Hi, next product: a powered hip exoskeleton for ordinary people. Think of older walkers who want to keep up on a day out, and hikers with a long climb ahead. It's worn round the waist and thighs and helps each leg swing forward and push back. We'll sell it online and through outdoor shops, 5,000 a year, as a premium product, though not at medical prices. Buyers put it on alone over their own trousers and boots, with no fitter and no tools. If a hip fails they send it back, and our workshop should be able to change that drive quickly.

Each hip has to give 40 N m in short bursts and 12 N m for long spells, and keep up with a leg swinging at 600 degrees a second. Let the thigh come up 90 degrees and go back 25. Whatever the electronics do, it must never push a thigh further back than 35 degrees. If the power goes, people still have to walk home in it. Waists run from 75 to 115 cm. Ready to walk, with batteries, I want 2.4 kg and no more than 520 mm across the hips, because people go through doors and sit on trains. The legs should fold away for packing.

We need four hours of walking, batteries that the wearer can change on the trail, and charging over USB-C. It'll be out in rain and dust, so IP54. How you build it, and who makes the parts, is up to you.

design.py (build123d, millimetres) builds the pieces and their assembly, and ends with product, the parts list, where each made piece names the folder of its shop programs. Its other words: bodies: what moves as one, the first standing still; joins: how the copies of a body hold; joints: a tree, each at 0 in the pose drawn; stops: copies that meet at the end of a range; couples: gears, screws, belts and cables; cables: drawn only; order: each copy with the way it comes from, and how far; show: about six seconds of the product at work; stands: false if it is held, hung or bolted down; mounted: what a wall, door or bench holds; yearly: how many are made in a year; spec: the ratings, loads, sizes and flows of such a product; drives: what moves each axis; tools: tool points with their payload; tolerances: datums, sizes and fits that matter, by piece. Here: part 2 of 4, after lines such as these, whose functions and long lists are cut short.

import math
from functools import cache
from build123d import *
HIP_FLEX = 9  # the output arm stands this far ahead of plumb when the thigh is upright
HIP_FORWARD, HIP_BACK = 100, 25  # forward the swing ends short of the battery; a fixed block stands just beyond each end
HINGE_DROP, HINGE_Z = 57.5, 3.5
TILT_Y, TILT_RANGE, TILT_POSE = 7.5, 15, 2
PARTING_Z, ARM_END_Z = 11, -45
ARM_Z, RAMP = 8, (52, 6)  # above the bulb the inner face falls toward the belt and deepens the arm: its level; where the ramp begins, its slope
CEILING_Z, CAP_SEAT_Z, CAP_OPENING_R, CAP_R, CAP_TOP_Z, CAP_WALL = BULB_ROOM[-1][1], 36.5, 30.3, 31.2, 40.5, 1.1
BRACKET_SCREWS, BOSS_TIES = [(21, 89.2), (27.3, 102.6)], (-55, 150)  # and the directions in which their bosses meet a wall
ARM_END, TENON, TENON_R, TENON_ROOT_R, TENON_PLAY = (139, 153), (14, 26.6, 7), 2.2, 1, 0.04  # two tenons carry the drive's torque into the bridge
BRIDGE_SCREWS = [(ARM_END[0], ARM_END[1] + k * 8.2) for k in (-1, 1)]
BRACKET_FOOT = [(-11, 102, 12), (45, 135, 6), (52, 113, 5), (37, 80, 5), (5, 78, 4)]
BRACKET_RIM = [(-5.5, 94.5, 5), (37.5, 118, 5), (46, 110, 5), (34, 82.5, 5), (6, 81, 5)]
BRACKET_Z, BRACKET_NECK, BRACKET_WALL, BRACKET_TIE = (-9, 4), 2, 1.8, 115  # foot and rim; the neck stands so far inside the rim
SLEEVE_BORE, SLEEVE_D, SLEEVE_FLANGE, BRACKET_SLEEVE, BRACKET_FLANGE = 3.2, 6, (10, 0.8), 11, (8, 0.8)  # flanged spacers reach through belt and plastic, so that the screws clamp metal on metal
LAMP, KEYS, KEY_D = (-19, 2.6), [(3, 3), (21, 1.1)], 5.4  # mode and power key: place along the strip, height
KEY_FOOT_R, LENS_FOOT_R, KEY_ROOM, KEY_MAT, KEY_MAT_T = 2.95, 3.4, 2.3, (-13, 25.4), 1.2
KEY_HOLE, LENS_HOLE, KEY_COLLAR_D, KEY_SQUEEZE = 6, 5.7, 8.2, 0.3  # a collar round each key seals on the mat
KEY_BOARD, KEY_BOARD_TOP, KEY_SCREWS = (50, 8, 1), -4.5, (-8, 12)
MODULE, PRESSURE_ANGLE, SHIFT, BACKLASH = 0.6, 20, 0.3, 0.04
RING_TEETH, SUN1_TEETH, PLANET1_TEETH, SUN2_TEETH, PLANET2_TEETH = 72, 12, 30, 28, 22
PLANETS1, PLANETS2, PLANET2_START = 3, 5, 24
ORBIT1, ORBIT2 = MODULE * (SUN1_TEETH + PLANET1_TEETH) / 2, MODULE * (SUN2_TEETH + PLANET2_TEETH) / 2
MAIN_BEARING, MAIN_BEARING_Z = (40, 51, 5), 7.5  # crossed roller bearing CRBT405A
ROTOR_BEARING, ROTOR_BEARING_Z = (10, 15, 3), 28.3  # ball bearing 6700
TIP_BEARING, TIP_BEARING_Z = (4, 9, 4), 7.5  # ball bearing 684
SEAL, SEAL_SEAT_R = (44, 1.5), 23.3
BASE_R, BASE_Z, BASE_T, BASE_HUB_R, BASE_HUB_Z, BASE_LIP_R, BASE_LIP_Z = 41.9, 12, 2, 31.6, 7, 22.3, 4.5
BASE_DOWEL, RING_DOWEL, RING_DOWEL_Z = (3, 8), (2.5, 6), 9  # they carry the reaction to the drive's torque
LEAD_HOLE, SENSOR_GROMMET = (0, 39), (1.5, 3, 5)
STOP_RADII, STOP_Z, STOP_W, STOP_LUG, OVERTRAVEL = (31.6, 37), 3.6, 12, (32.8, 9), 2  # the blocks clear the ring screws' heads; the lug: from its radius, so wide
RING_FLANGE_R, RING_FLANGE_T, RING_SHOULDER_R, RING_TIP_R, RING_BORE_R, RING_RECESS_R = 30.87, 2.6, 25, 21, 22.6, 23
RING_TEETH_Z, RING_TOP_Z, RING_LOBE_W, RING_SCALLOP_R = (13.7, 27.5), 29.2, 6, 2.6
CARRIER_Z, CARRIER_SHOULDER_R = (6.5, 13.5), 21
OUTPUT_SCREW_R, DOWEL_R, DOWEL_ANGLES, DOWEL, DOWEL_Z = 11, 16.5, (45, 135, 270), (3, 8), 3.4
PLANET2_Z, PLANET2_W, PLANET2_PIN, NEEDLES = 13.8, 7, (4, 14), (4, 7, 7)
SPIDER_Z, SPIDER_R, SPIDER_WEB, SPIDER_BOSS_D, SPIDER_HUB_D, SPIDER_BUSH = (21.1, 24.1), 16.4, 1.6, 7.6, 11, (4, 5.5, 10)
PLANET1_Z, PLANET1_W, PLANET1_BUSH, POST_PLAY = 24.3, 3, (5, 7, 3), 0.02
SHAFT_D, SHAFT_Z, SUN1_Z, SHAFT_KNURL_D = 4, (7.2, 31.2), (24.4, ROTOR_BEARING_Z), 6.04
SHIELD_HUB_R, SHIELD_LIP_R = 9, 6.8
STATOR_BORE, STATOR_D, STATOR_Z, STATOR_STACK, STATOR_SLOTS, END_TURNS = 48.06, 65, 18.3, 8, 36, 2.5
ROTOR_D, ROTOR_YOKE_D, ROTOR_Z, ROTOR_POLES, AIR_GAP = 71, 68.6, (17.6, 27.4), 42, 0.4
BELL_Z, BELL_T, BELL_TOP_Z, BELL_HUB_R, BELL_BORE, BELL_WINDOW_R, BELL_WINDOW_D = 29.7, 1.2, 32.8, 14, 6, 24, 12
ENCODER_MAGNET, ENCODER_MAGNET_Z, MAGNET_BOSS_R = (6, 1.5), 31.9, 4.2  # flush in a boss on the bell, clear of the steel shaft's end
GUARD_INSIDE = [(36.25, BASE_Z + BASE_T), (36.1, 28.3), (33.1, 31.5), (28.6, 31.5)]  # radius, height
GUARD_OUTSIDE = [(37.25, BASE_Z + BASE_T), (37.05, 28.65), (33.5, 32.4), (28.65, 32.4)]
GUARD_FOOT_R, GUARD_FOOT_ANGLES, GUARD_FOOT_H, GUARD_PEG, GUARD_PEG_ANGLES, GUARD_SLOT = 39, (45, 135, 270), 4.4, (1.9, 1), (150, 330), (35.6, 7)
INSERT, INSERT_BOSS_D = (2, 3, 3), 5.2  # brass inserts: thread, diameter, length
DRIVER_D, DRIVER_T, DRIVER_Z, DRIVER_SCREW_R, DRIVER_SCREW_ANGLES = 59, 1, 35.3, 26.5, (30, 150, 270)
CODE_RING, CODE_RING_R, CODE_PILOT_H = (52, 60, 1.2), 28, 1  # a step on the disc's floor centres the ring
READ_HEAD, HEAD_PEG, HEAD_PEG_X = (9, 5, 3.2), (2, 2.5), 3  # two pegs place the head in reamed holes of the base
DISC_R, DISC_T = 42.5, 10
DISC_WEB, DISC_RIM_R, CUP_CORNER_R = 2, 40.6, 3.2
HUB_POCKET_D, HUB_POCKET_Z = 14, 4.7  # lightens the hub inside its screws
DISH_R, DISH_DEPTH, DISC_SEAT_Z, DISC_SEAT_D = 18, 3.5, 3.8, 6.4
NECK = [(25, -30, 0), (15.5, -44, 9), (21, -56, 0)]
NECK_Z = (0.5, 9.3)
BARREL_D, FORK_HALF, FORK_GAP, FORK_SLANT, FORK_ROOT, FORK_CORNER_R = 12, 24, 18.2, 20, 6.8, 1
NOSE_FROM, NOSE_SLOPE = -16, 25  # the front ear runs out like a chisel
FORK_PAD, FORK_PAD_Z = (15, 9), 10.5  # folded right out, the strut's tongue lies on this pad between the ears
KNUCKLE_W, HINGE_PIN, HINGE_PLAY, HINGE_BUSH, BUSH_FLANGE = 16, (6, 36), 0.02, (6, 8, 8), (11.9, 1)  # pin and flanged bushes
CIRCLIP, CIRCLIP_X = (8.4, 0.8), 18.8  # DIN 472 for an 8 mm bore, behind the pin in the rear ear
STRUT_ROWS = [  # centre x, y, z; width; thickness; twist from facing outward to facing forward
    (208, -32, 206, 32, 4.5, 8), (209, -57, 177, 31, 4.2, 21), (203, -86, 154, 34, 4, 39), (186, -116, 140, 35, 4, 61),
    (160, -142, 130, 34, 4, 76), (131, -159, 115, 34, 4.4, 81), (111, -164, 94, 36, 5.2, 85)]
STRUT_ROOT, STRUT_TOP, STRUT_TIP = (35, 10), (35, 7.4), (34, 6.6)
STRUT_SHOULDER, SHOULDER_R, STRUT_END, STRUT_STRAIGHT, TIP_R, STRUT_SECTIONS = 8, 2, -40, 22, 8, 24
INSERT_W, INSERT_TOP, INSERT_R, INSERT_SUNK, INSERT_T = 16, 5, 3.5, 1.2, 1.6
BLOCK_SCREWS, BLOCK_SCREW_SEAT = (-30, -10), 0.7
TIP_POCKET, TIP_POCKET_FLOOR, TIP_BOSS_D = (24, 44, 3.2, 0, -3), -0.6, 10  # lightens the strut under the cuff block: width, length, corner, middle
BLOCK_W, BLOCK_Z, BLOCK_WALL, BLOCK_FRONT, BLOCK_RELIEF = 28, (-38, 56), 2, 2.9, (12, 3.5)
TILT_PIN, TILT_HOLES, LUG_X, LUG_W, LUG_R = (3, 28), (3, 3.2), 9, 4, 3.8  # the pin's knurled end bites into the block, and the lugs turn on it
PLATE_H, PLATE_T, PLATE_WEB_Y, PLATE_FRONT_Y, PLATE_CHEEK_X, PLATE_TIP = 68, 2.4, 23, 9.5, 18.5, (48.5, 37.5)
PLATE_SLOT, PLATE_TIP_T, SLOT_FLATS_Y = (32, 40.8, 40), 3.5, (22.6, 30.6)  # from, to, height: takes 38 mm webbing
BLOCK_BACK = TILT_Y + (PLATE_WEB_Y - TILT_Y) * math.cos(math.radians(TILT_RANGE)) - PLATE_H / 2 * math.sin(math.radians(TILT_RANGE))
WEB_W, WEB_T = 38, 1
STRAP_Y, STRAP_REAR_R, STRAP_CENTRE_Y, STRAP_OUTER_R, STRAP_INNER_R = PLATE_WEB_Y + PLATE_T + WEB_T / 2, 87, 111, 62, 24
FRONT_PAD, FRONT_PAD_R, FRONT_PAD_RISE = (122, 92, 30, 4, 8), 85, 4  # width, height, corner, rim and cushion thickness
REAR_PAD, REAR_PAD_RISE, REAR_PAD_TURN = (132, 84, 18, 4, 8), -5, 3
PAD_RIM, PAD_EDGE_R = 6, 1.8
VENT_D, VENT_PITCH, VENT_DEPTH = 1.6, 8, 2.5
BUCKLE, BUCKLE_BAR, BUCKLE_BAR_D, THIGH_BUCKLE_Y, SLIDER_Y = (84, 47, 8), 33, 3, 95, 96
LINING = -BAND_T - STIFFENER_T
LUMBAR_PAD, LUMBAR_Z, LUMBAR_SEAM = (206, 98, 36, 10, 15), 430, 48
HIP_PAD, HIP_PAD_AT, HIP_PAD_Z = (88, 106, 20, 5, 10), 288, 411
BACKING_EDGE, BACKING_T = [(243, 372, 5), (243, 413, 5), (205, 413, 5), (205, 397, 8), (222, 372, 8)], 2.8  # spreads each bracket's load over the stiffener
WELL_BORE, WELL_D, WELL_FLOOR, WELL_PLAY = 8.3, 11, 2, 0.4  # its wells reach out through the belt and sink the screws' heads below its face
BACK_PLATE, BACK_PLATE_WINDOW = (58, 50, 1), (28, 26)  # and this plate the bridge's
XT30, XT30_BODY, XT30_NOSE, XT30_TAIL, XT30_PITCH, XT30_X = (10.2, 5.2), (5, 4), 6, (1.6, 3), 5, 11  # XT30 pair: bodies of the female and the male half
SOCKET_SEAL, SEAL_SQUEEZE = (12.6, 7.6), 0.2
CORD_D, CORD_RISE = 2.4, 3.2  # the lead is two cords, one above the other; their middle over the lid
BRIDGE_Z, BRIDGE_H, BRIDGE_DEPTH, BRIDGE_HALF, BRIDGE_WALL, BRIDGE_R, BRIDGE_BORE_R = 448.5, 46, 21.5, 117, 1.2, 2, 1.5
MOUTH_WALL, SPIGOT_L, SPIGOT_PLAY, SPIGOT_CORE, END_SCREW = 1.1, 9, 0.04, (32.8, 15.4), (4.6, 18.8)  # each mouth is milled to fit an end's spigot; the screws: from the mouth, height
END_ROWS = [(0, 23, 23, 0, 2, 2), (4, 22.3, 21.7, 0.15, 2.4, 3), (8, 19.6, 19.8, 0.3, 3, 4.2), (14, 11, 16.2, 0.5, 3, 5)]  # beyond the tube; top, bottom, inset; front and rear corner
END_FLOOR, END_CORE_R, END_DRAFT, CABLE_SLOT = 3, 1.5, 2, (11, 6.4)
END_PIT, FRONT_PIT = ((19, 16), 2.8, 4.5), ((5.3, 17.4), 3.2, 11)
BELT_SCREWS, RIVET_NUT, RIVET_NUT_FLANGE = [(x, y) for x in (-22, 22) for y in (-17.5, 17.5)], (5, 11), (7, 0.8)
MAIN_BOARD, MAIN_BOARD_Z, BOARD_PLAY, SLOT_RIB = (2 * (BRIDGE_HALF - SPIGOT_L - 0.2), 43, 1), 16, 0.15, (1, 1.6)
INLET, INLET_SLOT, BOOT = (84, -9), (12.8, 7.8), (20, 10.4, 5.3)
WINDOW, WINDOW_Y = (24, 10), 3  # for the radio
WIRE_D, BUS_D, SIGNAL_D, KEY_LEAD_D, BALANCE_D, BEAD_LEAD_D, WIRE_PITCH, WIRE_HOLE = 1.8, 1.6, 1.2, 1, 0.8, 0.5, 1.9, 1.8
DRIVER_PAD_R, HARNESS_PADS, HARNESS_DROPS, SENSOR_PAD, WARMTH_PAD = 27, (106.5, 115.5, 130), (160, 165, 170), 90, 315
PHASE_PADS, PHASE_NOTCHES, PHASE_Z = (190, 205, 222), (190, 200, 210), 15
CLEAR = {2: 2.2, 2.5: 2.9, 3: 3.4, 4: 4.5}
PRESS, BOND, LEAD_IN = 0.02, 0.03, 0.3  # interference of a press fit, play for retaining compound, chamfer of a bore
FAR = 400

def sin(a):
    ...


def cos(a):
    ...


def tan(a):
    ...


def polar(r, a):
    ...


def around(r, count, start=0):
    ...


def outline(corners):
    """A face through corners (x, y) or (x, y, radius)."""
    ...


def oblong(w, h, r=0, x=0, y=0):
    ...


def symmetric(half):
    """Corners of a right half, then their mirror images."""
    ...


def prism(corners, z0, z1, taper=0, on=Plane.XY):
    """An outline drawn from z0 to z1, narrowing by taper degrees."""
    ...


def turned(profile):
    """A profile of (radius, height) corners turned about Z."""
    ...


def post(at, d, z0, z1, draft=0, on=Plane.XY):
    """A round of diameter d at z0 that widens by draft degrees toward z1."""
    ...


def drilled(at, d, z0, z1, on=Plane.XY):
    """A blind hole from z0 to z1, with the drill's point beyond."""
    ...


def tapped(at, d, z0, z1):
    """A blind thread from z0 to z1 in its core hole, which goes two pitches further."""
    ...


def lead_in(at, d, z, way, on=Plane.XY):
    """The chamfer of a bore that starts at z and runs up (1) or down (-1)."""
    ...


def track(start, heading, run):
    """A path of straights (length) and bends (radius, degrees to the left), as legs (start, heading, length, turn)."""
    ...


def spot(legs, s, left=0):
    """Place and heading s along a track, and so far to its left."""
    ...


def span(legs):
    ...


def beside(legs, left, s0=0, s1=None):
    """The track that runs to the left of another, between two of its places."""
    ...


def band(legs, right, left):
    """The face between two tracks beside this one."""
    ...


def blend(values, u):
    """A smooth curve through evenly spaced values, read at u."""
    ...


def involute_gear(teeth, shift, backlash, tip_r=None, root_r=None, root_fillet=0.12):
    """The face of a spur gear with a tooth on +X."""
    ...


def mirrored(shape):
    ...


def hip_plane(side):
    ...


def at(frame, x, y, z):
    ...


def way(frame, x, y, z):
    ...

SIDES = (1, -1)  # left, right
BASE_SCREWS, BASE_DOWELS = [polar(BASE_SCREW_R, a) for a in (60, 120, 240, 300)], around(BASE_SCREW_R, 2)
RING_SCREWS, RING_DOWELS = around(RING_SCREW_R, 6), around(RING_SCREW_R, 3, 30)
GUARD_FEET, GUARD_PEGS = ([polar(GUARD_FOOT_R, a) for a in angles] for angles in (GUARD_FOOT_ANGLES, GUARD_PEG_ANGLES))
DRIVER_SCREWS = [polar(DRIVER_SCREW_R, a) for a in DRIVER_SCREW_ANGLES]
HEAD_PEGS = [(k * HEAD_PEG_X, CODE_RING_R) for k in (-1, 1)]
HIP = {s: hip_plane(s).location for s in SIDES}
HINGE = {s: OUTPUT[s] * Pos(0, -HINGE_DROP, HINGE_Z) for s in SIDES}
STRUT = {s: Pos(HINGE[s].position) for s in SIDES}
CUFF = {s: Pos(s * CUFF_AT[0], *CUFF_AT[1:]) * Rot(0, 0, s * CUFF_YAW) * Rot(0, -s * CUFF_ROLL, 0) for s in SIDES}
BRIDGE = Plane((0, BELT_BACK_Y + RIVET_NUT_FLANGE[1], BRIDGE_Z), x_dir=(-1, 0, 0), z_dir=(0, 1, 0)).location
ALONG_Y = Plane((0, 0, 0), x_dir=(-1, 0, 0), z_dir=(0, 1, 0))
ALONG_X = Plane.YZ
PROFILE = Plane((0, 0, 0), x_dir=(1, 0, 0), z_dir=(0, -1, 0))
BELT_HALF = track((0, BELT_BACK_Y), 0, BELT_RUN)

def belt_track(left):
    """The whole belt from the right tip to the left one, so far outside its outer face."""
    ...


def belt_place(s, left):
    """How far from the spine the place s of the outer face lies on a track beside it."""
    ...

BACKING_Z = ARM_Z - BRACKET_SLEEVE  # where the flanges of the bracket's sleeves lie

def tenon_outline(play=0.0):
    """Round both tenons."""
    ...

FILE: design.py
def key(top, foot):
    """A key or the lamp's lens."""
    return turned([(0, KEY_BOARD_TOP), (foot, KEY_BOARD_TOP), (foot - 0.05, KEY_BOARD_TOP + 2.3), (KEY_D / 2 + 0.1, KEY_BOARD_TOP + 3.1), (KEY_D / 2, top, 0.8), (0, top)])


def key_room(x, d=KEY_D - 0.35):
    """Room for a switch or the LED"""
    return post((x, 0), d, KEY_BOARD_TOP, KEY_BOARD_TOP + KEY_ROOM, -2)


def make_keypad():
    with BuildPart() as part:
        add(prism(oblong(KEY_MAT[1] - KEY_MAT[0], KEY_COLLAR_D + 0.2, 2, sum(KEY_MAT) / 2), KEY_BOARD_TOP, KEY_BOARD_TOP + KEY_MAT_T))
        add([Pos(x, 0) * key(top, KEY_FOOT_R) for x, top in KEYS])
        add([*(key_room(x) for x, _ in KEYS), *(post((x, 0), 4.6, KEY_BOARD_TOP - 1, 0) for x in KEY_SCREWS)], mode=Mode.SUBTRACT)
    return part.part


def make_lamp_lens():
    with BuildPart() as part:
        add(key(LAMP[1], LENS_FOOT_R))
        add(key_room(0, 4), mode=Mode.SUBTRACT)
    return part.part


def belt_room(outside=0.0, inside=-40):
    """The space between two layers that lie so far outside the belt's outer face, beside the left hip and in its frame."""
    return HIP[1].inverse() * prism(band(beside(BELT_HALF, 0, 150, 300), inside, outside), 330, 480)


def bracket_body(inset=0.0):
    """A sloping foot on the belt, and a neck that carries the arm."""
    within = lambda corners, by: outline(corners).outer_wire().offset_2d(-by) if by else outline(corners).outer_wire()
    foot, rim = (z - inset for z in BRACKET_Z)
    with BuildPart() as part:
        add(Solid.make_loft([Pos(0, 0, foot) * within(BRACKET_FOOT, inset), Pos(0, 0, rim) * within(BRACKET_RIM, inset)], ruled=True))
        add(prism(Face(within(BRACKET_RIM, BRACKET_NECK + inset)), rim, ARM_Z - inset, 1))
    return part.part


@cache
def make_left_belt_bracket():
    well_top = BACKING_Z + WELL_FLOOR
    with BuildPart() as part:
        add(bracket_body())
        add(bracket_body(BRACKET_WALL), mode=Mode.SUBTRACT)
        add([post(p, SLEEVE_D + 3.4, well_top, ARM_Z - 1, 0.6) for p in BRACKET_SCREWS])
        add(Pos(*BRACKET_SCREWS[1]) * Rot(0, 0, BRACKET_TIE) * prism(oblong(12, 2.4, 0, 6), well_top, ARM_Z - 1, -0.6) & bracket_body(BRACKET_WALL / 2))  # ties the upper boss to the wall
        add([post(p, SLEEVE_D + 0.05, ARM_Z + 1, BRACKET_Z[0], 0.5) for p in BRACKET_SCREWS], mode=Mode.SUBTRACT)
        add([belt_room(), *(post(p, WELL_D + WELL_PLAY, well_top, BRACKET_Z[0], 1) for p in BRACKET_SCREWS)], mode=Mode.SUBTRACT)
    return part.part


def make_right_belt_bracket():
    return mirrored(make_left_belt_bracket())


def backing_outline():
    places = [(spot(BELT_HALF, s, LINING)[0] + Vector(0, 0, z), r) for s, z, r in BACKING_EDGE]
    return [(*tuple(hip_plane(1).to_local_coords(p))[:2], r) for p, r in places]


@cache
def make_left_backing_plate():
    """Bonded to the stiffener inside the belt, opposite the bracket"""
    with BuildPart() as part:
        add(prism(backing_outline(), 0, -20, 1.5))
        add(belt_room(LINING, LINING - BACKING_T), mode=Mode.INTERSECT)
        add([post(p, WELL_D, BACKING_Z + WELL_FLOOR, -20, 1) & belt_room(40, LINING - 1) for p in BRACKET_SCREWS])
        add([cut for p in BRACKET_SCREWS for cut in (post(p, WELL_BORE, BACKING_Z, -20, 1), post(p, SLEEVE_D + 0.05, BACKING_Z, ARM_Z, 0.5))], mode=Mode.SUBTRACT)
    return part.part


def make_right_backing_plate():
    return mirrored(make_left_backing_plate())


# ================================================================ rear bridge
def bridge_outline(inset=0.0, r=BRIDGE_R):
    return oblong(BRIDGE_H - 2 * inset, BRIDGE_DEPTH - 2 * inset, r, 0, BRIDGE_DEPTH / 2)


def bridge_bore():
    """The tube's hollow; two ribs above and two below make the board's slots."""
    top, (t, h) = BRIDGE_H / 2 - BRIDGE_WALL, SLOT_RIB
    rib = lambda z: [(top, z, 0.4), (top - h, z, 0.45), (top - h, z + t, 0.45), (top, z + t, 0.4)]
    return symmetric([(top, BRIDGE_WALL, BRIDGE_BORE_R), *rib(MAIN_BOARD_Z - MAIN_BOARD[2] - BOARD_PLAY - t), *rib(MAIN_BOARD_Z + BOARD_PLAY), (top, BRIDGE_DEPTH - BRIDGE_WALL, BRIDGE_BORE_R)])


def mouth_outline(inset=0.0):
    return bridge_outline(MOUTH_WALL + inset, BRIDGE_BORE_R + BRIDGE_WALL - MOUTH_WALL - inset)


END_SCREWS = {s: [(-s * (BRIDGE_HALF - END_SCREW[0]), k * END_SCREW[1]) for k in (-1, 1)] for s in SIDES}
MOUTH_DEPTH, END_THREAD, END_THREADS = SPIGOT_L + 0.5, 7.8, [(MOUTH_WALL, 1), (BRIDGE_DEPTH - MOUTH_WALL, -1)]


def window_outline(play=0.0):
    return oblong(WINDOW[0] + 2 * play, WINDOW[1] + 2 * play, WINDOW[1] / 2 + play - 0.5, 0, WINDOW_Y)


def inlet_outline(grown=0.0):
    return oblong(INLET_SLOT[0] + 2 * grown, INLET_SLOT[1] + 2 * grown, 2.2 + grown)


def make_bridge():
    """A closed extruded tube, since the two hips twist it against each other; the main board slides into it."""
    with BuildPart() as part:
        add(prism(bridge_outline(), -BRIDGE_HALF, BRIDGE_HALF, on=ALONG_X))
        add(prism(bridge_bore(), -BRIDGE_HALF, BRIDGE_HALF, on=ALONG_X), mode=Mode.SUBTRACT)
        add([prism(mouth_outline(), s * BRIDGE_HALF, s * (BRIDGE_HALF - MOUTH_DEPTH), on=ALONG_X) for s in SIDES], mode=Mode.SUBTRACT)
        add([*(post(p, RIVET_NUT[0], -1, 4) for p in BELT_SCREWS), *(post(p, CLEAR[3], -1, BRIDGE_DEPTH) for s in SIDES for p in END_SCREWS[s])], mode=Mode.SUBTRACT)
        add([Pos(s * INLET[0], INLET[1]) * prism(inlet_outline(), -1, 4) for s in SIDES], mode=Mode.SUBTRACT)
        add(prism(window_outline(), BRIDGE_DEPTH - 2, BRIDGE_DEPTH), mode=Mode.SUBTRACT)
    return part.part


def arm_end_plane(inward=0.0):
    """The left arm's end face in the bridge's frame, with the hip frame's x and y."""
    return Plane(BRIDGE.inverse() * HIP[1] * Pos(0, 0, ARM_END_Z - inward))


POCKET_DEPTH = TENON[2] + 0.1
ARM_SCREW_SEAT = POCKET_DEPTH + END_FLOOR


def end_hollow(grown=0.0):
    """The spigot's hollow, down to the seat of the arm's screws."""
    w, h = (size + 2 * grown for size in SPIGOT_CORE)
    core = prism(oblong(w, h, END_CORE_R + grown, 0, BRIDGE_DEPTH / 2), SPIGOT_L - BRIDGE_HALF, -BRIDGE_HALF - 8, END_DRAFT, on=ALONG_X)
    return core.split(arm_end_plane(ARM_SCREW_SEAT - grown), Keep.BOTTOM)


def front_pit():
    (beyond, y), d, floor = FRONT_PIT
    return post((-BRIDGE_HALF - beyond, y), d - 2 * floor * tan(END_DRAFT), floor, -2 * floor, END_DRAFT)


def end_body(stock=0.0):
    """The left end of the bridge as cast, with so much stock on the arm's face and round the spigot."""
    rows = [ALONG_X.offset(-BRIDGE_HALF - x) * outline([(-low, inset, front), (high, inset, front), (high, BRIDGE_DEPTH - inset, rear), (-low, BRIDGE_DEPTH - inset, rear)]).outer_wire()
            for x, high, low, inset, front, rear in END_ROWS]
    with BuildPart() as part:
        add(Solid.make_loft(rows))
        split(bisect_by=arm_end_plane(-stock), keep=Keep.BOTTOM)
        add(prism(mouth_outline(SPIGOT_PLAY / 2 - 1.2 * stock), -BRIDGE_HALF, SPIGOT_L - BRIDGE_HALF, 3 * stock, on=ALONG_X))
        if not stock:
            chamfer(part.faces().sort_by(Axis.X)[-1].edges(), LEAD_IN)
        add([end_hollow(), front_pit(), post(*END_PIT[:2], -BRIDGE_HALF - END_PIT[2], -BRIDGE_HALF - END_ROWS[-1][0], 4, on=ALONG_X)], mode=Mode.SUBTRACT)
    return part.part


def cable_slot():
    """Passes an XT30 plug."""
    return oblong(*CABLE_SLOT, TENON_R, *ARM_END)


@cache
def make_left_bridge_end():
    """Its pocket takes the arm's tenons; its spigot fits the tube, keeps the section square and is screwed to both walls."""
    face = arm_end_plane()
    with BuildPart() as part:
        add(end_body())
        add([prism(tenon_outline(TENON_PLAY / 2), 0, -POCKET_DEPTH, on=face), prism(tenon_outline(TENON_PLAY / 2 + TENON_ROOT_R), 0, -2 * TENON_ROOT_R, 45, on=face)], mode=Mode.SUBTRACT)
        add([prism(cable_slot(), 0, -ARM_SCREW_SEAT - 0.5, on=face), *(post(p, CLEAR[4], 0, -ARM_SCREW_SEAT - 0.5, on=face) for p in BRIDGE_SCREWS)], mode=Mode.SUBTRACT)
        add([cut for p in END_SCREWS[1] for z, k in END_THREADS for cut in tapped(p, 3, z, z + k * END_THREAD)], mode=Mode.SUBTRACT)
    return part.part


def make_right_bridge_end():
    return mirrored(make_left_bridge_end())


def make_radio_window():
    with BuildPart() as part:
        add(prism(window_outline(2.5), BRIDGE_DEPTH, BRIDGE_DEPTH + 1, 10))
        add(prism(window_outline(-0.1), BRIDGE_DEPTH, BRIDGE_DEPTH - BRIDGE_WALL, 2))
        add(prism(window_outline(-1.1), BRIDGE_DEPTH - BRIDGE_WALL, BRIDGE_DEPTH, 2), mode=Mode.SUBTRACT)
    return part.part


INLET_Z = MAIN_BOARD_Z - MAIN_BOARD[2] - XT30_BODY[1] - XT30_NOSE - XT30_BODY[0]  # the back of the battery lead's plug
BOOT_LEAD_Z = -BOOT[2] / 2


def boot_room():
    """Room for the plug, which it grips, and for its solder cups with the cords beside them."""
    return prism(oblong(XT30[0] - 0.2, XT30[1] - 0.2, 0.9), 3, INLET_Z) + prism(oblong(XT30[0] - 1.4, XT30_TAIL[0] + 2 * CORD_D, 2), INLET_Z, 1 - BOOT[2], 1)


def boot_lead_way(far=BOOT[0]):
    return prism(oblong(2 * CORD_D - 0.1, CORD_D - 0.1, CORD_D / 2 - 0.1, 0, BOOT_LEAD_Z), 3, far, on=ALONG_X)


def make_inlet_boot():
    """Seals the battery lead's plug in the tube's wall, and a lip behind the wall keeps it in; the lead leaves toward +X."""
    with BuildPart() as part:
        add(prism(oblong(*BOOT[:2], 3, BOOT[0] / 2 - INLET_SLOT[0] / 2 - 1.3), 0, -BOOT[2], 2))
        fillet(part.faces().sort_by(Axis.Z)[0].edges(), 1.5)
        add([prism(inlet_outline(SEAL_SQUEEZE), 0, BRIDGE_WALL), prism(inlet_outline(SEAL_SQUEEZE + 0.3), BRIDGE_WALL, BRIDGE_WALL + 1.2, 35)])
        add([boot_room(), boot_lead_way()], mode=Mode.SUBTRACT)
    return part.part


def back_plate_holes():
    return [(x, y, SLEEVE_D + 0.1) for x, y in BELT_SCREWS]


def make_back_plate():
    """Bonded to the stiffener behind the lumbar pad"""
    with BuildPart() as part:
        add(prism(oblong(*BACK_PLATE[:2], 6), 0, BACK_PLATE[2]))
        add([prism(oblong(*BACK_PLATE_WINDOW, 6), 0, BACK_PLATE[2]), *(post((x, y), d, 0, BACK_PLATE[2]) for x, y, d in back_plate_holes())], mode=Mode.SUBTRACT)
    return part.part


# ================================================================ drive
DOWELS = [polar(DOWEL_R, a) for a in DOWEL_ANGLES]
OUTPUT_SCREWS = around(OUTPUT_SCREW_R, 6, 90)
RING_Z, MAGNET_TOP_Z = MAIN_BEARING_Z + MAIN_BEARING[2], ENCODER_MAGNET_Z + ENCODER_MAGNET[1]
MAIN_SEAT_D, CARRIER_D, BELL_HUB_D = MAIN_BEARING[1] + BOND, MAIN_BEARING[0] - BOND, ROTOR_BEARING[0] - BOND  # the thin rings lie in retaining compound, which leaves them their running play


def base_bore():
    seat, top = MAIN_SEAT_D / 2, BASE_Z + BASE_T
    return [(RING_FLANGE_R + 0.33, top), (RING_FLANGE_R + 0.03, top - 0.3), (RING_FLANGE_R + 0.03, RING_Z), (seat + 0.3, RING_Z), (seat, RING_Z - 0.3), (seat, MAIN_BEARING_Z),
            (SEAL_SEAT_R, MAIN_BEARING_Z), (SEAL_SEAT_R, BASE_LIP_Z + 1.2), (BASE_LIP_R, BASE_LIP_Z + 1.2), (BASE_LIP_R, BASE_LIP_Z)]


def base_outside():
    return [(24.6, BASE_LIP_Z), (25.2, BASE_HUB_Z), (BASE_HUB_R, BASE_HUB_Z), (BASE_HUB_R + 0.8, BASE_Z, 1), (BASE_R - 0.05, BASE_Z), (BASE_R, BASE_Z + BASE_T)]


def stop_blocks():
    """The disc's lug lies flat on one of them just past each end of the hip's range."""
    near, far = STOP_LUG[1] / 2, STOP_LUG[1] / 2 + STOP_W
    corners = [(math.sqrt(r ** 2 - y ** 2), y) for r, y in ((STOP_RADII[0], near), (STOP_RADII[1], near), (STOP_RADII[1], far), (STOP_RADII[0], far))]
    block = lambda side: prism([(x, side * y, 1) for x, y in corners], STOP_Z, BASE_Z + 0.5, -1.5)
    return [block(side).rotate(Axis.Z, -90 + side * ((HIP_FORWARD + HIP_BACK) / 2 + OVERTRAVEL)) for side in SIDES]


def make_drive_base():
    with BuildPart() as part:
        add(turned(base_outside() + base_bore()))
        add(stop_blocks())
        add([*(post(p, CLEAR[2.5], 0, 20) for p in BASE_SCREWS + RING_SCREWS), *(post(p, CLEAR[2], 0, 20) for p in GUARD_FEET)], mode=Mode.SUBTRACT)
        add([drilled(p, GUARD_PEG[0] + 0.05, BASE_Z + BASE_T, BASE_Z + BASE_T - GUARD_PEG[1] - 0.1) for p in GUARD_PEGS], mode=Mode.SUBTRACT)
        add([*(post(p, BASE_DOWEL[0] + BOND, 0, 20) for p in BASE_DOWELS), *(post(p, RING_DOWEL[0] + BOND, 0, 20) for p in RING_DOWELS)], mode=Mode.SUBTRACT)
        add([post(LEAD_HOLE, SENSOR_GROMMET[1], 0, 20), *(post(p, HEAD_PEG[0] + BOND, 0, 20) for p in HEAD_PEGS)], mode=Mode.SUBTRACT)
    return part.part

def ring_outside():
    r = STATOR_BORE / 2 - 0.03
    return [(RING_FLANGE_R - 0.3, RING_Z), (RING_FLANGE_R, RING_Z + 0.3), (RING_FLANGE_R, RING_Z + RING_FLANGE_T), (RING_SHOULDER_R, RING_Z + RING_FLANGE_T),
            (RING_SHOULDER_R, STATOR_Z), (r, STATOR_Z), (r, RING_TOP_Z - 0.3), (r - 0.3, RING_TOP_Z)]


def ring_spaces():
    r = MODULE * RING_TEETH / 2
    return involute_gear(RING_TEETH, -SHIFT, -BACKLASH, r + MODULE * (1.25 - SHIFT), RING_TIP_R - 0.1, 0)


def ring_scallops():
    """What is milled out of the flange between the lobes for its screws and dowels."""
    with BuildSketch(mode=Mode.PRIVATE) as sketch:
        Circle(RING_FLANGE_R + 3.5)
        Circle(RING_SHOULDER_R + 0.6, mode=Mode.SUBTRACT)
        add([outline(oblong(40, RING_LOBE_W, 0, 30)).rotate(Axis.Z, math.degrees(math.atan2(y, x))) for x, y in RING_SCREWS + RING_DOWELS], mode=Mode.SUBTRACT)
        fillet([v for v in sketch.vertices() if math.hypot(v.X, v.Y) < RING_FLANGE_R], RING_SCALLOP_R)
    return sketch.faces()


def make_ring_gear():
    with BuildPart() as part:
        add(turned(ring_outside() + [(RING_BORE_R + 0.3, RING_TOP_Z), (RING_BORE_R, RING_TOP_Z - 0.3), (RING_BORE_R, RING_TEETH_Z[1]), (RING_TIP_R, RING_TEETH_Z[1]),
                                     (RING_TIP_R, RING_TEETH_Z[0]), (RING_RECESS_R, RING_TEETH_Z[0]), (RING_RECESS_R, RING_Z)]))
        add([*(post(p, 2.5, 0, 20) for p in RING_SCREWS), *(post(p, RING_DOWEL[0] + BOND, 0, 20) for p in RING_DOWELS)], mode=Mode.SUBTRACT)
        add([prism(face, RING_Z, RING_Z + RING_FLANGE_T) for face in ring_scallops()], mode=Mode.SUBTRACT)
        add(prism(ring_spaces(), RING_Z, RING_TOP_Z), mode=Mode.SUBTRACT, clean=False)
    return part.part


def carrier_outside():
    r = CARRIER_D / 2
    return [(r - 0.4, CARRIER_Z[0]), (r, CARRIER_Z[0] + 0.4), (r, RING_Z), (CARRIER_SHOULDER_R, RING_Z), (CARRIER_SHOULDER_R, CARRIER_Z[1])]


def carrier_bore():
    r = (TIP_BEARING[1] + BOND) / 2
    return [(r + 0.3, CARRIER_Z[1]), (r, CARRIER_Z[1] - 0.3), (r, TIP_BEARING_Z), (3.75, TIP_BEARING_Z), (3.75, CARRIER_Z[0])]


DOWEL_STOP = DOWEL_Z + DOWEL[1]


def make_output_carrier():
    """The planets' pins are pressed through onto the anvil, and the disc then backs them; the dowels stop where the reamed hole ends."""
    pins = around(ORBIT2, PLANETS2, PLANET2_START)
    with BuildPart() as part:
        add(turned(carrier_outside() + carrier_bore()))
        add([post(p, 3, 0, 20) for p in OUTPUT_SCREWS], mode=Mode.SUBTRACT)
        add([cut for p in pins for cut in (post(p, PLANET2_PIN[0] - PRESS, 0, 20), lead_in(p, PLANET2_PIN[0], CARRIER_Z[1], -1))], mode=Mode.SUBTRACT)
        add([cut for p in DOWELS for cut in (post(p, DOWEL[0] - PRESS, 0, DOWEL_STOP), drilled(p, DOWEL[0] - 0.2, 0, DOWEL_STOP + 0.5), lead_in(p, DOWEL[0], CARRIER_Z[0], 1))], mode=Mode.SUBTRACT)
    return part.part


def planet(teeth, width, bore):
    with BuildPart() as part:
        extrude(involute_gear(teeth, -SHIFT, BACKLASH), amount=width, dir=(0, 0, 1))
        add(turned([(0, 0), (bore / 2 + 0.3, 0), (bore / 2, 0.3), (bore / 2, width - 0.3), (bore / 2 + 0.3, width), (0, width)]), mode=Mode.SUBTRACT)
    return part.part


def make_output_planet():
    return planet(PLANET2_TEETH, PLANET2_W, NEEDLES[1])


def make_first_planet():
    return planet(PLANET1_TEETH, PLANET1_W, PLANET1_BUSH[1])  # H6 for a wrapped bush, ISO 3547


def spider_bosses(z0, z1):
    """The hub, and a pad for each planet's post that runs out at the rim."""
    pad = prism(oblong(2 * SPIDER_BOSS_D, SPIDER_BOSS_D, SPIDER_BOSS_D / 2 - 0.05, ORBIT1 + SPIDER_BOSS_D / 2), z0, z1) & post((0, 0), 2 * SPIDER_R, z0, z1)
    return [post((0, 0), SPIDER_HUB_D, z0, z1), *(pad.rotate(Axis.Z, 360 * k / PLANETS1) for k in range(PLANETS1))]


def planet_posts(stock=0.0):
    r, top = (PLANET1_BUSH[0] - POST_PLAY) / 2 + stock, PLANET1_Z + PLANET1_W
    return [Pos(*p) * turned([(0, SPIDER_Z[1]), (r, SPIDER_Z[1]), (r, top - LEAD_IN - stock), (r - LEAD_IN - stock, top), (0, top)]) for p in around(ORBIT1, PLANETS1)]


def make_first_carrier():
    """The first stage's carrier, in one with its planets' posts and with the second stage's sun. Its bush is pressed in until the punch lands on the hub."""
    with BuildPart() as part:
        add(prism(involute_gear(SUN2_TEETH, SHIFT, BACKLASH), PLANET2_Z, SPIDER_Z[0]))
        add(post((0, 0), 2 * SPIDER_R, SPIDER_Z[0], SPIDER_Z[0] + SPIDER_WEB))
        add([*spider_bosses(*SPIDER_Z), *planet_posts()])
        add([post((0, 0), SPIDER_BUSH[1], 0, 30), lead_in((0, 0), SPIDER_BUSH[1], SPIDER_Z[1], -1)], mode=Mode.SUBTRACT)
    return part.part


def make_sun_shaft():
    """The ends of its teeth are the shoulder that the bell is pressed against."""
    r, k = SHAFT_D / 2, SHAFT_KNURL_D / 2
    with BuildPart() as part:
        add(turned([(0, SHAFT_Z[0]), (r - 0.3, SHAFT_Z[0]), (r, SHAFT_Z[0] + 0.3), (r, SUN1_Z[1]), (k, SUN1_Z[1]), (k, SHAFT_Z[1] - 0.3), (k - 0.3, SHAFT_Z[1]), (0, SHAFT_Z[1])]))
        add(prism(involute_gear(SUN1_TEETH, SHIFT, BACKLASH), *SUN1_Z))
    return part.part


def shield_outside():
    r, top = RING_BORE_R - BOND / 2, ROTOR_BEARING_Z + ROTOR_BEARING[2]
    return [(r - 0.3, RING_TEETH_Z[1]), (r, RING_TEETH_Z[1] + 0.3), (r, RING_TOP_Z), (SHIELD_HUB_R, RING_TOP_Z), (SHIELD_HUB_R, top)]


def shield_bore():
    r, top = (ROTOR_BEARING[1] + BOND) / 2, ROTOR_BEARING_Z + ROTOR_BEARING[2]
    return [(r + 0.3, top), (r, top - 0.3), (r, ROTOR_BEARING_Z), (SHIELD_LIP_R, ROTOR_BEARING_Z), (SHIELD_LIP_R, RING_TEETH_Z[1])]


def make_bearing_shield():
    with BuildPart() as part:
        add(turned(shield_outside() + shield_bore()))
    return part.part


def bell_web():
    """The bell's section from its bearing shoulder out to the rim and back over the top."""
    z, rim, spigot, top = BELL_Z, ROTOR_Z[1], ROTOR_YOKE_D / 2 - 0.05, ROTOR_BEARING_Z + ROTOR_BEARING[2]
    return [(5.7, top), (5.8, top + 0.4), (11.5, top + 0.4), (13.5, z), (31.9, z), (spigot - 1.3, z - 1.3), (spigot - 1.2, rim - 1), (spigot - 0.1, rim - 1), (spigot, rim),
            (ROTOR_D / 2 - 0.2, rim), (ROTOR_D / 2 - 0.25, rim + 0.7), (32.6, z + BELL_T), (BELL_HUB_R, z + BELL_T), (12.1, BELL_TOP_Z), (MAGNET_BOSS_R + 0.3, BELL_TOP_Z), (MAGNET_BOSS_R, MAGNET_TOP_Z)]


def bell_windows():
    return [post(p, BELL_WINDOW_D, BELL_Z - 1, BELL_TOP_Z, 3) for p in around(BELL_WINDOW_R, 8)]


def make_rotor_bell():
    r, top = BELL_HUB_D / 2, ROTOR_BEARING_Z + ROTOR_BEARING[2]
    with BuildPart() as part:
        add(turned([(BELL_BORE / 2, ROTOR_BEARING_Z), (r - LEAD_IN, ROTOR_BEARING_Z), (r, ROTOR_BEARING_Z + LEAD_IN), (r, top), *bell_web(), (BELL_BORE / 2, MAGNET_TOP_Z)]))
        add([*bell_windows(), lead_in((0, 0), BELL_BORE, ROTOR_BEARING_Z, 1)], mode=Mode.SUBTRACT)
    return part.part


def make_rotor_guard():
    """A fixed shell between the rotor and all leads. It carries the driver board, so that drive and driver are wired and tried before they go into the housing."""
    foot, (ring_r, ring_z) = BASE_Z + BASE_T, GUARD_INSIDE[-1]
    tab = lambda r0, r1, w, z0, z1, a: prism(oblong(r1 - r0, w, 0, (r0 + r1) / 2), z0, z1, 2).rotate(Axis.Z, a)
    with BuildPart() as part:
        add(turned(GUARD_INSIDE + GUARD_OUTSIDE[::-1]))
        for p, a in zip(GUARD_FEET, GUARD_FOOT_ANGLES):
            add([post(p, INSERT_BOSS_D, foot, foot + GUARD_FOOT_H, -1), tab(36.5, GUARD_FOOT_R, INSERT_BOSS_D - 0.4, foot, foot + GUARD_FOOT_H, a)])
        for p, a in zip(GUARD_PEGS, GUARD_PEG_ANGLES):
            add([tab(36.5, GUARD_FOOT_R + 1.8, 3.6, foot, foot + 1.2, a), post(p, GUARD_PEG[0], foot, foot - GUARD_PEG[1], -2)])
        for p, a in zip(DRIVER_SCREWS, DRIVER_SCREW_ANGLES):
            add([post(p, INSERT_BOSS_D + 0.2, ring_z, DRIVER_Z, -1), tab(DRIVER_SCREW_R, ring_r + 1, INSERT_BOSS_D, ring_z, GUARD_OUTSIDE[-1][1], a)])
        add([*(post(p, INSERT[1], foot, foot + INSERT[2] + 0.5) for p in GUARD_FEET), *(post(p, INSERT[1], DRIVER_Z, DRIVER_Z - INSERT[2] - 0.2) for p in DRIVER_SCREWS)], mode=Mode.SUBTRACT)
        add([prism(oblong(10, GUARD_SLOT[1], 0, GUARD_SLOT[0] + 5), foot, CEILING_Z, -0.6).rotate(Axis.Z, a) for a in range(0, 360, 60)], mode=Mode.SUBTRACT)  # for the housing's pillars
        add(guard_notches(), mode=Mode.SUBTRACT)
    return part.part


def guard_notches():
    """They hold the leads of the phases and the thermistors down on the base, and pass the sensor's grommet."""
    foot = BASE_Z + BASE_T
    notch = lambda w, h, a: prism(symmetric([(w / 2 + 0.15, foot), (w / 2, foot + h, 0.8)]), 35, 38, on=ALONG_X).rotate(Axis.Z, a)
    return [*(notch(WIRE_D + 0.3, WIRE_D + 0.7, a) for a in PHASE_NOTCHES), notch(SENSOR_GROMMET[2], 1.2, SENSOR_PAD), notch(4.4, 1.8, WARMTH_PAD)]


# ================================================================ output disc, strut and cuff
STOP_LUG_ANGLE = -90 + (HIP_FORWARD - HIP_BACK) / 2 + HIP_FLEX


@cache
def disc_forging():
    r = BARREL_D / 2
    with BuildPart() as part:
        add(turned([(0, 0), (DISC_R - 0.4, 0, 2), (DISC_R, HINGE_Z), (DISC_R - 0.35, DISC_T), (0, DISC_T)]))
        inner, outer = (prism(symmetric(NECK), 0, -abs(z - HINGE_Z), 4) for z in NECK_Z)
        add([Pos(0, 0, HINGE_Z) * half for half in (inner, outer.mirror(Plane.XY))])
        barrel = post((-HINGE_DROP, HINGE_Z), BARREL_D, -FORK_HALF - 1, FORK_HALF + 1.2, on=ALONG_X)
        ends = outline([(-FORK_HALF - 0.3, -r - 1), (FORK_HALF + 1, -r - 1), (FORK_HALF + 1, r + 1), (-FORK_HALF + (BARREL_D + 2) * tan(FORK_SLANT), r + 1)])
        add([barrel & Pos(0, -HINGE_DROP, HINGE_Z) * prism(ends, 0, k * (r + 3), 3) for k in (-1, 1)])
        for k in (-1, 1):
            facet = [(NOSE_FROM + 2, HINGE_Z + k * (r + 2 * tan(NOSE_SLOPE))), (NOSE_FROM - 10, HINGE_Z + k * (r - 10 * tan(NOSE_SLOPE))), (NOSE_FROM - 10, HINGE_Z + k * (r + 1))]
            add(prism(facet, HINGE_DROP - FORK_ROOT - 3, HINGE_DROP + r + 1, on=PROFILE), mode=Mode.SUBTRACT)
        add(prism(oblong(*FORK_PAD, 2, 0, FORK_ROOT - HINGE_DROP + FORK_PAD[1] / 2 - 3), HINGE_Z, FORK_PAD_Z, 4))
        gap = oblong(FORK_GAP - 2, 30, 3, 0, FORK_ROOT - 16)
        add([Pos(0, -HINGE_DROP, HINGE_Z) * prism(gap, 0, k * (r + 3), -3) for k in (-1, 1)], mode=Mode.SUBTRACT)
        sphere = (DISH_R ** 2 + DISH_DEPTH ** 2) / 2 / DISH_DEPTH
        with Locations((0, 0, DISH_DEPTH - sphere)):
            Sphere(sphere, rotation=(90, 0, 0), mode=Mode.SUBTRACT)
    return part.part


def disc_cup():
    """The outline of the disc's hollow, round the stop lug"""
    with BuildSketch(mode=Mode.PRIVATE) as sketch:
        Circle(DISC_RIM_R)
        add(outline(oblong(20, STOP_LUG[1], 0.8, STOP_LUG[0] + 10)), mode=Mode.SUBTRACT)
        fillet([v for v in sketch.vertices() if math.hypot(v.X, v.Y) > DISC_RIM_R - 0.1], CUP_CORNER_R)
    return sketch.sketch.face().rotate(Axis.Z, STOP_LUG_ANGLE)


DOWEL_HOLE_END, HINGE_BORE_END, CODE_PILOT_R = DOWEL_Z - 1.1, -FORK_GAP / 2 - HINGE_BUSH[2] - 0.8, CODE_RING[0] / 2 - BOND


@cache
def make_left_output_disc():
    hub, pilot, step = SEAL[0] / 2, MAIN_BEARING[0] / 2 + 0.02, DISC_WEB + CODE_PILOT_H
    with BuildPart() as part:
        add(disc_forging())
        with BuildPart(mode=Mode.SUBTRACT):
            add(prism(disc_cup(), DISC_WEB, DISC_T))
            add(turned([(0, DISC_WEB), (CODE_PILOT_R, DISC_WEB), (CODE_PILOT_R, step - LEAD_IN), (CODE_PILOT_R - LEAD_IN, step), (hub, step), (hub, MAIN_BEARING_Z - 0.4), (hub - 0.4, MAIN_BEARING_Z),
                        (pilot, MAIN_BEARING_Z), (pilot, CARRIER_Z[0]), (0, CARRIER_Z[0])]), mode=Mode.SUBTRACT)
        add([post(p, d, -1, z) for p in OUTPUT_SCREWS for d, z in ((DISC_SEAT_D, DISC_SEAT_Z), (CLEAR[3], DISC_T))], mode=Mode.SUBTRACT)
        add([drilled(p, DOWEL[0] + 0.02, CARRIER_Z[0], DOWEL_HOLE_END) for p in DOWELS], mode=Mode.SUBTRACT)
        add(post((0, 0), HUB_POCKET_D, HUB_POCKET_Z, CARRIER_Z[0]), mode=Mode.SUBTRACT)
        add(prism(oblong(FORK_GAP, 30, FORK_CORNER_R, 0, -HINGE_DROP + FORK_ROOT - 15), -4, 13), mode=Mode.SUBTRACT)
        add(prism(oblong(4, 14, 0, FORK_HALF + 2, -HINGE_DROP), -3, 12), mode=Mode.SUBTRACT)
        pin = (-HINGE_DROP, HINGE_Z)
        add([drilled(pin, HINGE_BUSH[1], FORK_HALF + 1, HINGE_BORE_END, on=ALONG_X), post(pin, CIRCLIP[0], CIRCLIP_X, CIRCLIP_X + CIRCLIP[1] + 0.1, on=ALONG_X)], mode=Mode.SUBTRACT)  # H7 for wrapped bushes, ISO 3547
        add([lead_in(pin, HINGE_BUSH[1], x, k, on=ALONG_X) for x, k in ((FORK_HALF, -1), (FORK_GAP / 2, 1), (-FORK_GAP / 2, -1))], mode=Mode.SUBTRACT)
    return part.part


def make_right_output_disc():
    return mirrored(make_left_output_disc())


KNUCKLE = STRUT[1].inverse() * HINGE[1]
TIP = STRUT[1].inverse() * CUFF[1]


@cache
def strut_sections():
    """Plane, width and thickness of the blade at even steps from the hinge's axis to just past the tip."""
    origin = STRUT[1].position
    rows = [(at(KNUCKLE, -6, 0, 0), *STRUT_ROOT, way(KNUCKLE, 0, 0, 1)), (at(KNUCKLE, -7.5, -14, -0.6), *STRUT_TOP, way(KNUCKLE, 0, 0, 1))]
    rows += [(Vector(x, y, z) - origin, w, t, Vector(cos(a), -sin(a), 0)) for x, y, z, w, t, a in STRUT_ROWS]
    rows += [(at(TIP, 0, 0, z), *STRUT_TIP, way(TIP, 0, -1, 0)) for z in (STRUT_STRAIGHT, 0, -22, STRUT_END - 4.5)]
    spine = Edge.make_spline([r[0] for r in rows], tangents=[way(KNUCKLE, -0.05, -1, 0), way(TIP, 0, 0, -1)], scale=False)
    stations, sections = [0, *(spine.param_at_point(r[0]) for r in rows[1:-1]), 1], []
    for k in range(STRUT_SECTIONS + 1):
        f = k / STRUT_SECTIONS
        j = max(i for i, s in enumerate(stations[:-1]) if s <= f)
        w, t, facing = (blend([r[i] for r in rows], j + (f - stations[j]) / (stations[j + 1] - stations[j])) for i in (1, 2, 3))
        along = spine.tangent_at(f)
        sections.append((Plane(spine.position_at(f), x_dir=along.cross(facing), z_dir=along), w, t))
    return sections


def band_section(w, t):
    """A flat section with fully rounded edges."""
    x, r, reach = w / 2 - 0.42 * t, t / 2, 0.56 * t
    ends = [Edge.make_bezier((k * x, -k * r), (k * (x + reach), -k * r), (k * (x + reach), k * r), (k * x, k * r)) for k in (1, -1)]
    return Wire([Edge.make_line((-x, -r), (x, -r)), ends[0], Edge.make_line((x, r), (-x, r)), ends[1]])


@cache
def strut_blade():
    return Solid.make_loft([plane * band_section(w, t) for plane, w, t in strut_sections()])


def insert_outline(play=0.0):
    return oblong(INSERT_W - 2 * play, 60, INSERT_R - play, 0, INSERT_TOP - play - 30)


def block_seat():
    return oblong(STRUT_TIP[0] + 12, 80, 0, 0, BLOCK_RELIEF[0] + 8 - 40)


def tip_corners():
    return oblong(STRUT_TIP[0] + 3, 80, TIP_R, 0, STRUT_END + 40)


@cache
def make_left_strut():
    front = -STRUT_TIP[1] / 2
    with BuildPart() as part:
        add(strut_blade(), clean=False)
        add(KNUCKLE * post((0, 0), BARREL_D, -KNUCKLE_W / 2 - 1, KNUCKLE_W / 2 + 1, on=ALONG_X), clean=False)
        add([KNUCKLE * prism(oblong(30, 30, SHOULDER_R, k * (KNUCKLE_W / 2 + 15), 15 - STRUT_SHOULDER), -8, 8) for k in (-1, 1)], mode=Mode.SUBTRACT, clean=False)
        bore = turned([(0, -KNUCKLE_W / 2 - 1), *((HINGE_PIN[0] / 2 + wider, k * (KNUCKLE_W / 2 + wider - LEAD_IN)) for k, wider in ((-1, 1), (-1, 0), (1, 0), (1, 1))), (0, KNUCKLE_W / 2 + 1)])
        add(KNUCKLE * Location(ALONG_X) * bore, mode=Mode.SUBTRACT, clean=False)
        add(TIP * (prism(oblong(60, 20, 0, 0, STRUT_END), -5, 5, on=ALONG_Y) - prism(tip_corners(), -5, 5, on=ALONG_Y)), mode=Mode.SUBTRACT, clean=False)
        pocket = prism(insert_outline(), front - 1, front + INSERT_SUNK, on=ALONG_Y)
        holes = [post((0, z), d, front, end, on=ALONG_Y) for z in BLOCK_SCREWS for d, end in ((6, BLOCK_SCREW_SEAT), (3.2, 4))]
        add(TIP * pocket.fuse(*holes), mode=Mode.SUBTRACT, clean=False)
        add(TIP * prism(block_seat(), BLOCK_FRONT, 6, on=ALONG_Y), mode=Mode.SUBTRACT, clean=False)
        add(TIP * (prism(oblong(*TIP_POCKET), TIP_POCKET_FLOOR, 6, on=ALONG_Y) - post((0, BLOCK_SCREWS[1]), TIP_BOSS_D, TIP_POCKET_FLOOR, 6, on=ALONG_Y)), mode=Mode.SUBTRACT, clean=False)
    return part.part


def make_right_strut():
    return mirrored(make_left_strut())


def make_tip_insert():
    back = -STRUT_TIP[1] / 2 + INSERT_SUNK
    with BuildPart() as part:
        add(prism([(back, INSERT_TOP), (back - INSERT_T, INSERT_TOP), (back - INSERT_T, STRUT_END - 1.3, 2.5), (2, STRUT_END - 1.4), (2, STRUT_END - 0.1), (back, STRUT_END)], -INSERT_W, INSERT_W, on=ALONG_X))
        add(prism(insert_outline(0.1), 2, back - INSERT_T, 1, on=ALONG_Y), mode=Mode.INTERSECT)
    return part.part


def block_relief(lift):
    """What lies ahead of the block's front, which falls back where the strut bends away."""
    front = BLOCK_FRONT + lift
    return prism([(front, BLOCK_Z[0] - 5), (front, BLOCK_RELIEF[0]), (front + BLOCK_RELIEF[1], BLOCK_Z[1] + 1), (-5, BLOCK_Z[1] + 1), (-5, BLOCK_Z[0] - 5)], -20, 20, on=ALONG_X)


def block_moulding():
    front, h, mid = BLOCK_FRONT, BLOCK_Z[1] - BLOCK_Z[0], sum(BLOCK_Z) / 2
    with BuildPart() as part:
        add(prism(oblong(BLOCK_W, h, 3, 0, mid), BLOCK_BACK, front - 1, 1, on=ALONG_Y))
        add(block_relief(0), mode=Mode.SUBTRACT)
        with BuildPart(mode=Mode.SUBTRACT):
            add(prism(oblong(BLOCK_W - 2 * BLOCK_WALL, h - 2 * BLOCK_WALL, 1.2, 0, mid), BLOCK_BACK + 1, front, 1, on=ALONG_Y))
            add(block_relief(BLOCK_WALL), mode=Mode.SUBTRACT)
            add([post((0, z), 6, BLOCK_BACK - 1.5, front, 1, on=ALONG_Y) for z in BLOCK_SCREWS], mode=Mode.SUBTRACT)
        add([post((0, z), 2.4, front - 1, BLOCK_BACK, 0.5, on=ALONG_Y) for z in BLOCK_SCREWS], mode=Mode.SUBTRACT)
        add([prism(oblong(LUG_W + 1.2, 2 * LUG_R + 3, 0.5, k * LUG_X), front - 1, front + BLOCK_WALL + 0.1, on=ALONG_Y) for k in (-1, 1)], mode=Mode.SUBTRACT)
    return part.part


def make_cuff_block():
    with BuildPart() as part:
        add(block_moulding())
        add(post((TILT_Y, 0), TILT_HOLES[0], -BLOCK_W, BLOCK_W, on=ALONG_X), mode=Mode.SUBTRACT)
    return part.part


def plate_back():
    """The right half of the thigh plate's rear face, from the wing's tip to the middle."""
    x, back = PLATE_CHEEK_X + PLATE_T, PLATE_WEB_Y + PLATE_T
    return [(PLATE_TIP[0] - PLATE_TIP_T * cos(43), PLATE_TIP[1] + PLATE_TIP_T * sin(43)), (x + 0.4, PLATE_FRONT_Y + 2.4, 0.5), (x - 0.3, back, 1.5)]


def slot_flats(rear):
    """They blunt the slots' sharp edges, behind or in front."""
    x, y, far = (PLATE_SLOT[0] + 0.5, SLOT_FLATS_Y[0], PLATE_TIP[1]) if rear else (PLATE_SLOT[1] - 0.5, SLOT_FLATS_Y[1], 0)
    return [prism(oblong(5, PLATE_SLOT[2] + 0.6, 1.5, k * x), y, far, -1, on=ALONG_Y) for k in (-1, 1)]


def plate_moulding():
    front = [(PLATE_CHEEK_X - 0.3, PLATE_WEB_Y, 1), (PLATE_CHEEK_X + 0.3, PLATE_FRONT_Y, 1), (PLATE_CHEEK_X + 4, PLATE_FRONT_Y, 3), PLATE_TIP]
    half = front + plate_back()
    with BuildPart() as part:
        add(prism(symmetric(half), -PLATE_H, PLATE_H))
        add(prism(oblong(2 * PLATE_TIP[0] + 2, PLATE_H + 2 * (PLATE_TIP[1] + 3 - PLATE_WEB_Y) * tan(0.5), 7), PLATE_TIP[1] + 3, 0, 0.5, on=ALONG_Y), mode=Mode.INTERSECT)
        for k in (-1, 1):
            add(prism(oblong(PLATE_SLOT[1] - PLATE_SLOT[0], PLATE_SLOT[2], 1.5, k * sum(PLATE_SLOT[:2]) / 2), PLATE_TIP[1] + 3, 0, -1, on=ALONG_Y), mode=Mode.SUBTRACT)
            lug = prism(symmetric([(LUG_R + 3, PLATE_WEB_Y + 1), (LUG_R - 0.4, TILT_Y - LUG_R, LUG_R - 0.6)]), -5, 5, on=Plane((k * LUG_X, 0, 0), x_dir=(0, 0, 1), z_dir=(-1, 0, 0)))
            add(lug & prism(oblong(LUG_W, 20, 0, -k * LUG_X), PLATE_WEB_Y + 1, 0, 0.7, on=ALONG_Y))
        add([*slot_flats(True), *slot_flats(False)], mode=Mode.SUBTRACT)
    return part.part


def make_thigh_plate():
    with BuildPart() as part:
        add(plate_moulding())
        add(post((TILT_Y, 0), TILT_HOLES[1], -PLATE_TIP[0], PLATE_TIP[0], on=ALONG_X), mode=Mode.SUBTRACT)
    return part.part


# ================================================================ pads, straps and belt
def arc_track(centre, r, sweep, middle):
    """A clockwise arc about a centre, sweep degrees long, with its middle in that direction."""
    return track(Vector(*centre) + Vector(*polar(r, middle + sweep / 2)), middle + sweep / 2 - 90, [(r, -sweep)])

def pad(legs, size, seams=()):
    """A moulded pad with its back on a track that passes through the origin heading +X: a thin rim, and cushions toward -Y."""
    w, h, r, rim_t, t = size
    with BuildPart() as part:
        for inset, deep, draft in ((0, rim_t, 1), (PAD_RIM, t, 3)):
            with BuildPart() as layer:
                add(prism(band(legs, -deep, -inset / PAD_RIM), -h, h))
                add(prism(oblong(w - 2 * inset, h - 2 * inset, r - inset), 0, -FAR / 8, draft, on=ALONG_Y), mode=Mode.INTERSECT)
                front = [f for f in layer.faces() if f.normal_at().Y < -0.5]
                fillet([e for e in layer.edges() if sum(e in f.edges() for f in front) == 1], PAD_EDGE_R * (1 + inset / 10))
        for x in seams:
            add(prism(oblong(2.4, h - 4 * PAD_RIM, 1.1, x), 0, -30, -6, on=ALONG_Y) - prism(band(legs, -rim_t - 1.5, 10), -h, h), mode=Mode.SUBTRACT)
    return part.part


LAYER = WEB_T + 0.1  # from one layer of webbing to the next
REAR_PAD_R = STRAP_REAR_R - LAYER - WEB_T / 2
FRONT_PAD_BACK = arc_track((0, -FRONT_PAD_R), FRONT_PAD_R, 110, 90)
REAR_PAD_BACK = arc_track((0, -REAR_PAD_R), REAR_PAD_R, 140, 90)


def lining_frame(s, side=1):
    """X along the belt, Y outward, on the belt's lining at s from the spine."""
    p, heading = spot(BELT_HALF, s, LINING)
    return Pos(side * p.X, p.Y) * Rot(0, 0, side * heading)


def lining_track(s, reach):
    whole, middle = belt_track(LINING), span(belt_track(LINING)) / 2 + belt_place(s, LINING)
    origin, turn = spot(whole, middle)
    return [((p - origin).rotate(Axis.Z, -turn), heading - turn, length, bend) for p, heading, length, bend in beside(whole, 0, middle - reach, middle + reach)]


LUMBAR_BACK, HIP_PAD_BACK = lining_track(0, LUMBAR_PAD[0] / 2 + 25), lining_track(HIP_PAD_AT, HIP_PAD[0] / 2 + 25)


def make_front_pad():
    return pad(FRONT_PAD_BACK, FRONT_PAD)


def make_rear_pad():
    w, h, r, _, t = REAR_PAD
    vents = [((i + j % 2 / 2) * VENT_PITCH, j * VENT_PITCH / 2 * 1.5) for i in range(-8, 8) for j in range(-5, 6)]
    vents = [(x, z) for x, z in vents if abs(x) < w / 2 - PAD_RIM - 5 - max(0, abs(z) - (h / 2 - r))]
    with BuildPart() as part:
        add(pad(REAR_PAD_BACK, REAR_PAD))
        add([post(p, VENT_D, math.sqrt((REAR_PAD_R - t) ** 2 - p[0] ** 2) - REAR_PAD_R + VENT_DEPTH, -60, on=ALONG_Y) for p in vents], mode=Mode.SUBTRACT)
    return part.part


def lumbar_recess():
    """Room for the back plate and its screws"""
    return prism(oblong(BACK_PLATE[0] + 3, BACK_PLATE[1] + 2, 7, 0, BRIDGE_Z - LUMBAR_Z), 1, -3.8, 3, on=ALONG_Y)


def make_lumbar_pad():
    with BuildPart() as part:
        add(pad(LUMBAR_BACK, LUMBAR_PAD, (-LUMBAR_SEAM, LUMBAR_SEAM)))
        add(lumbar_recess(), mode=Mode.SUBTRACT)
    return part.part


def make_hip_pad():
    return pad(HIP_PAD_BACK, HIP_PAD)


EYE_R, EYE_CLOSE, EYE_BEND_R = (BUCKLE_BAR_D + WEB_T) / 2, 30, 3
_gap = EYE_R * (1 + cos(EYE_CLOSE)) - EYE_BEND_R * (1 - cos(EYE_CLOSE)) - LAYER
EYE = [(EYE_R, -180 - EYE_CLOSE), _gap / sin(EYE_CLOSE), (EYE_BEND_R, EYE_CLOSE)]  # round a buckle's bar and back onto itself
EYE_LENGTH = (EYE_R + EYE_BEND_R) * sin(EYE_CLOSE) + _gap / tan(EYE_CLOSE)
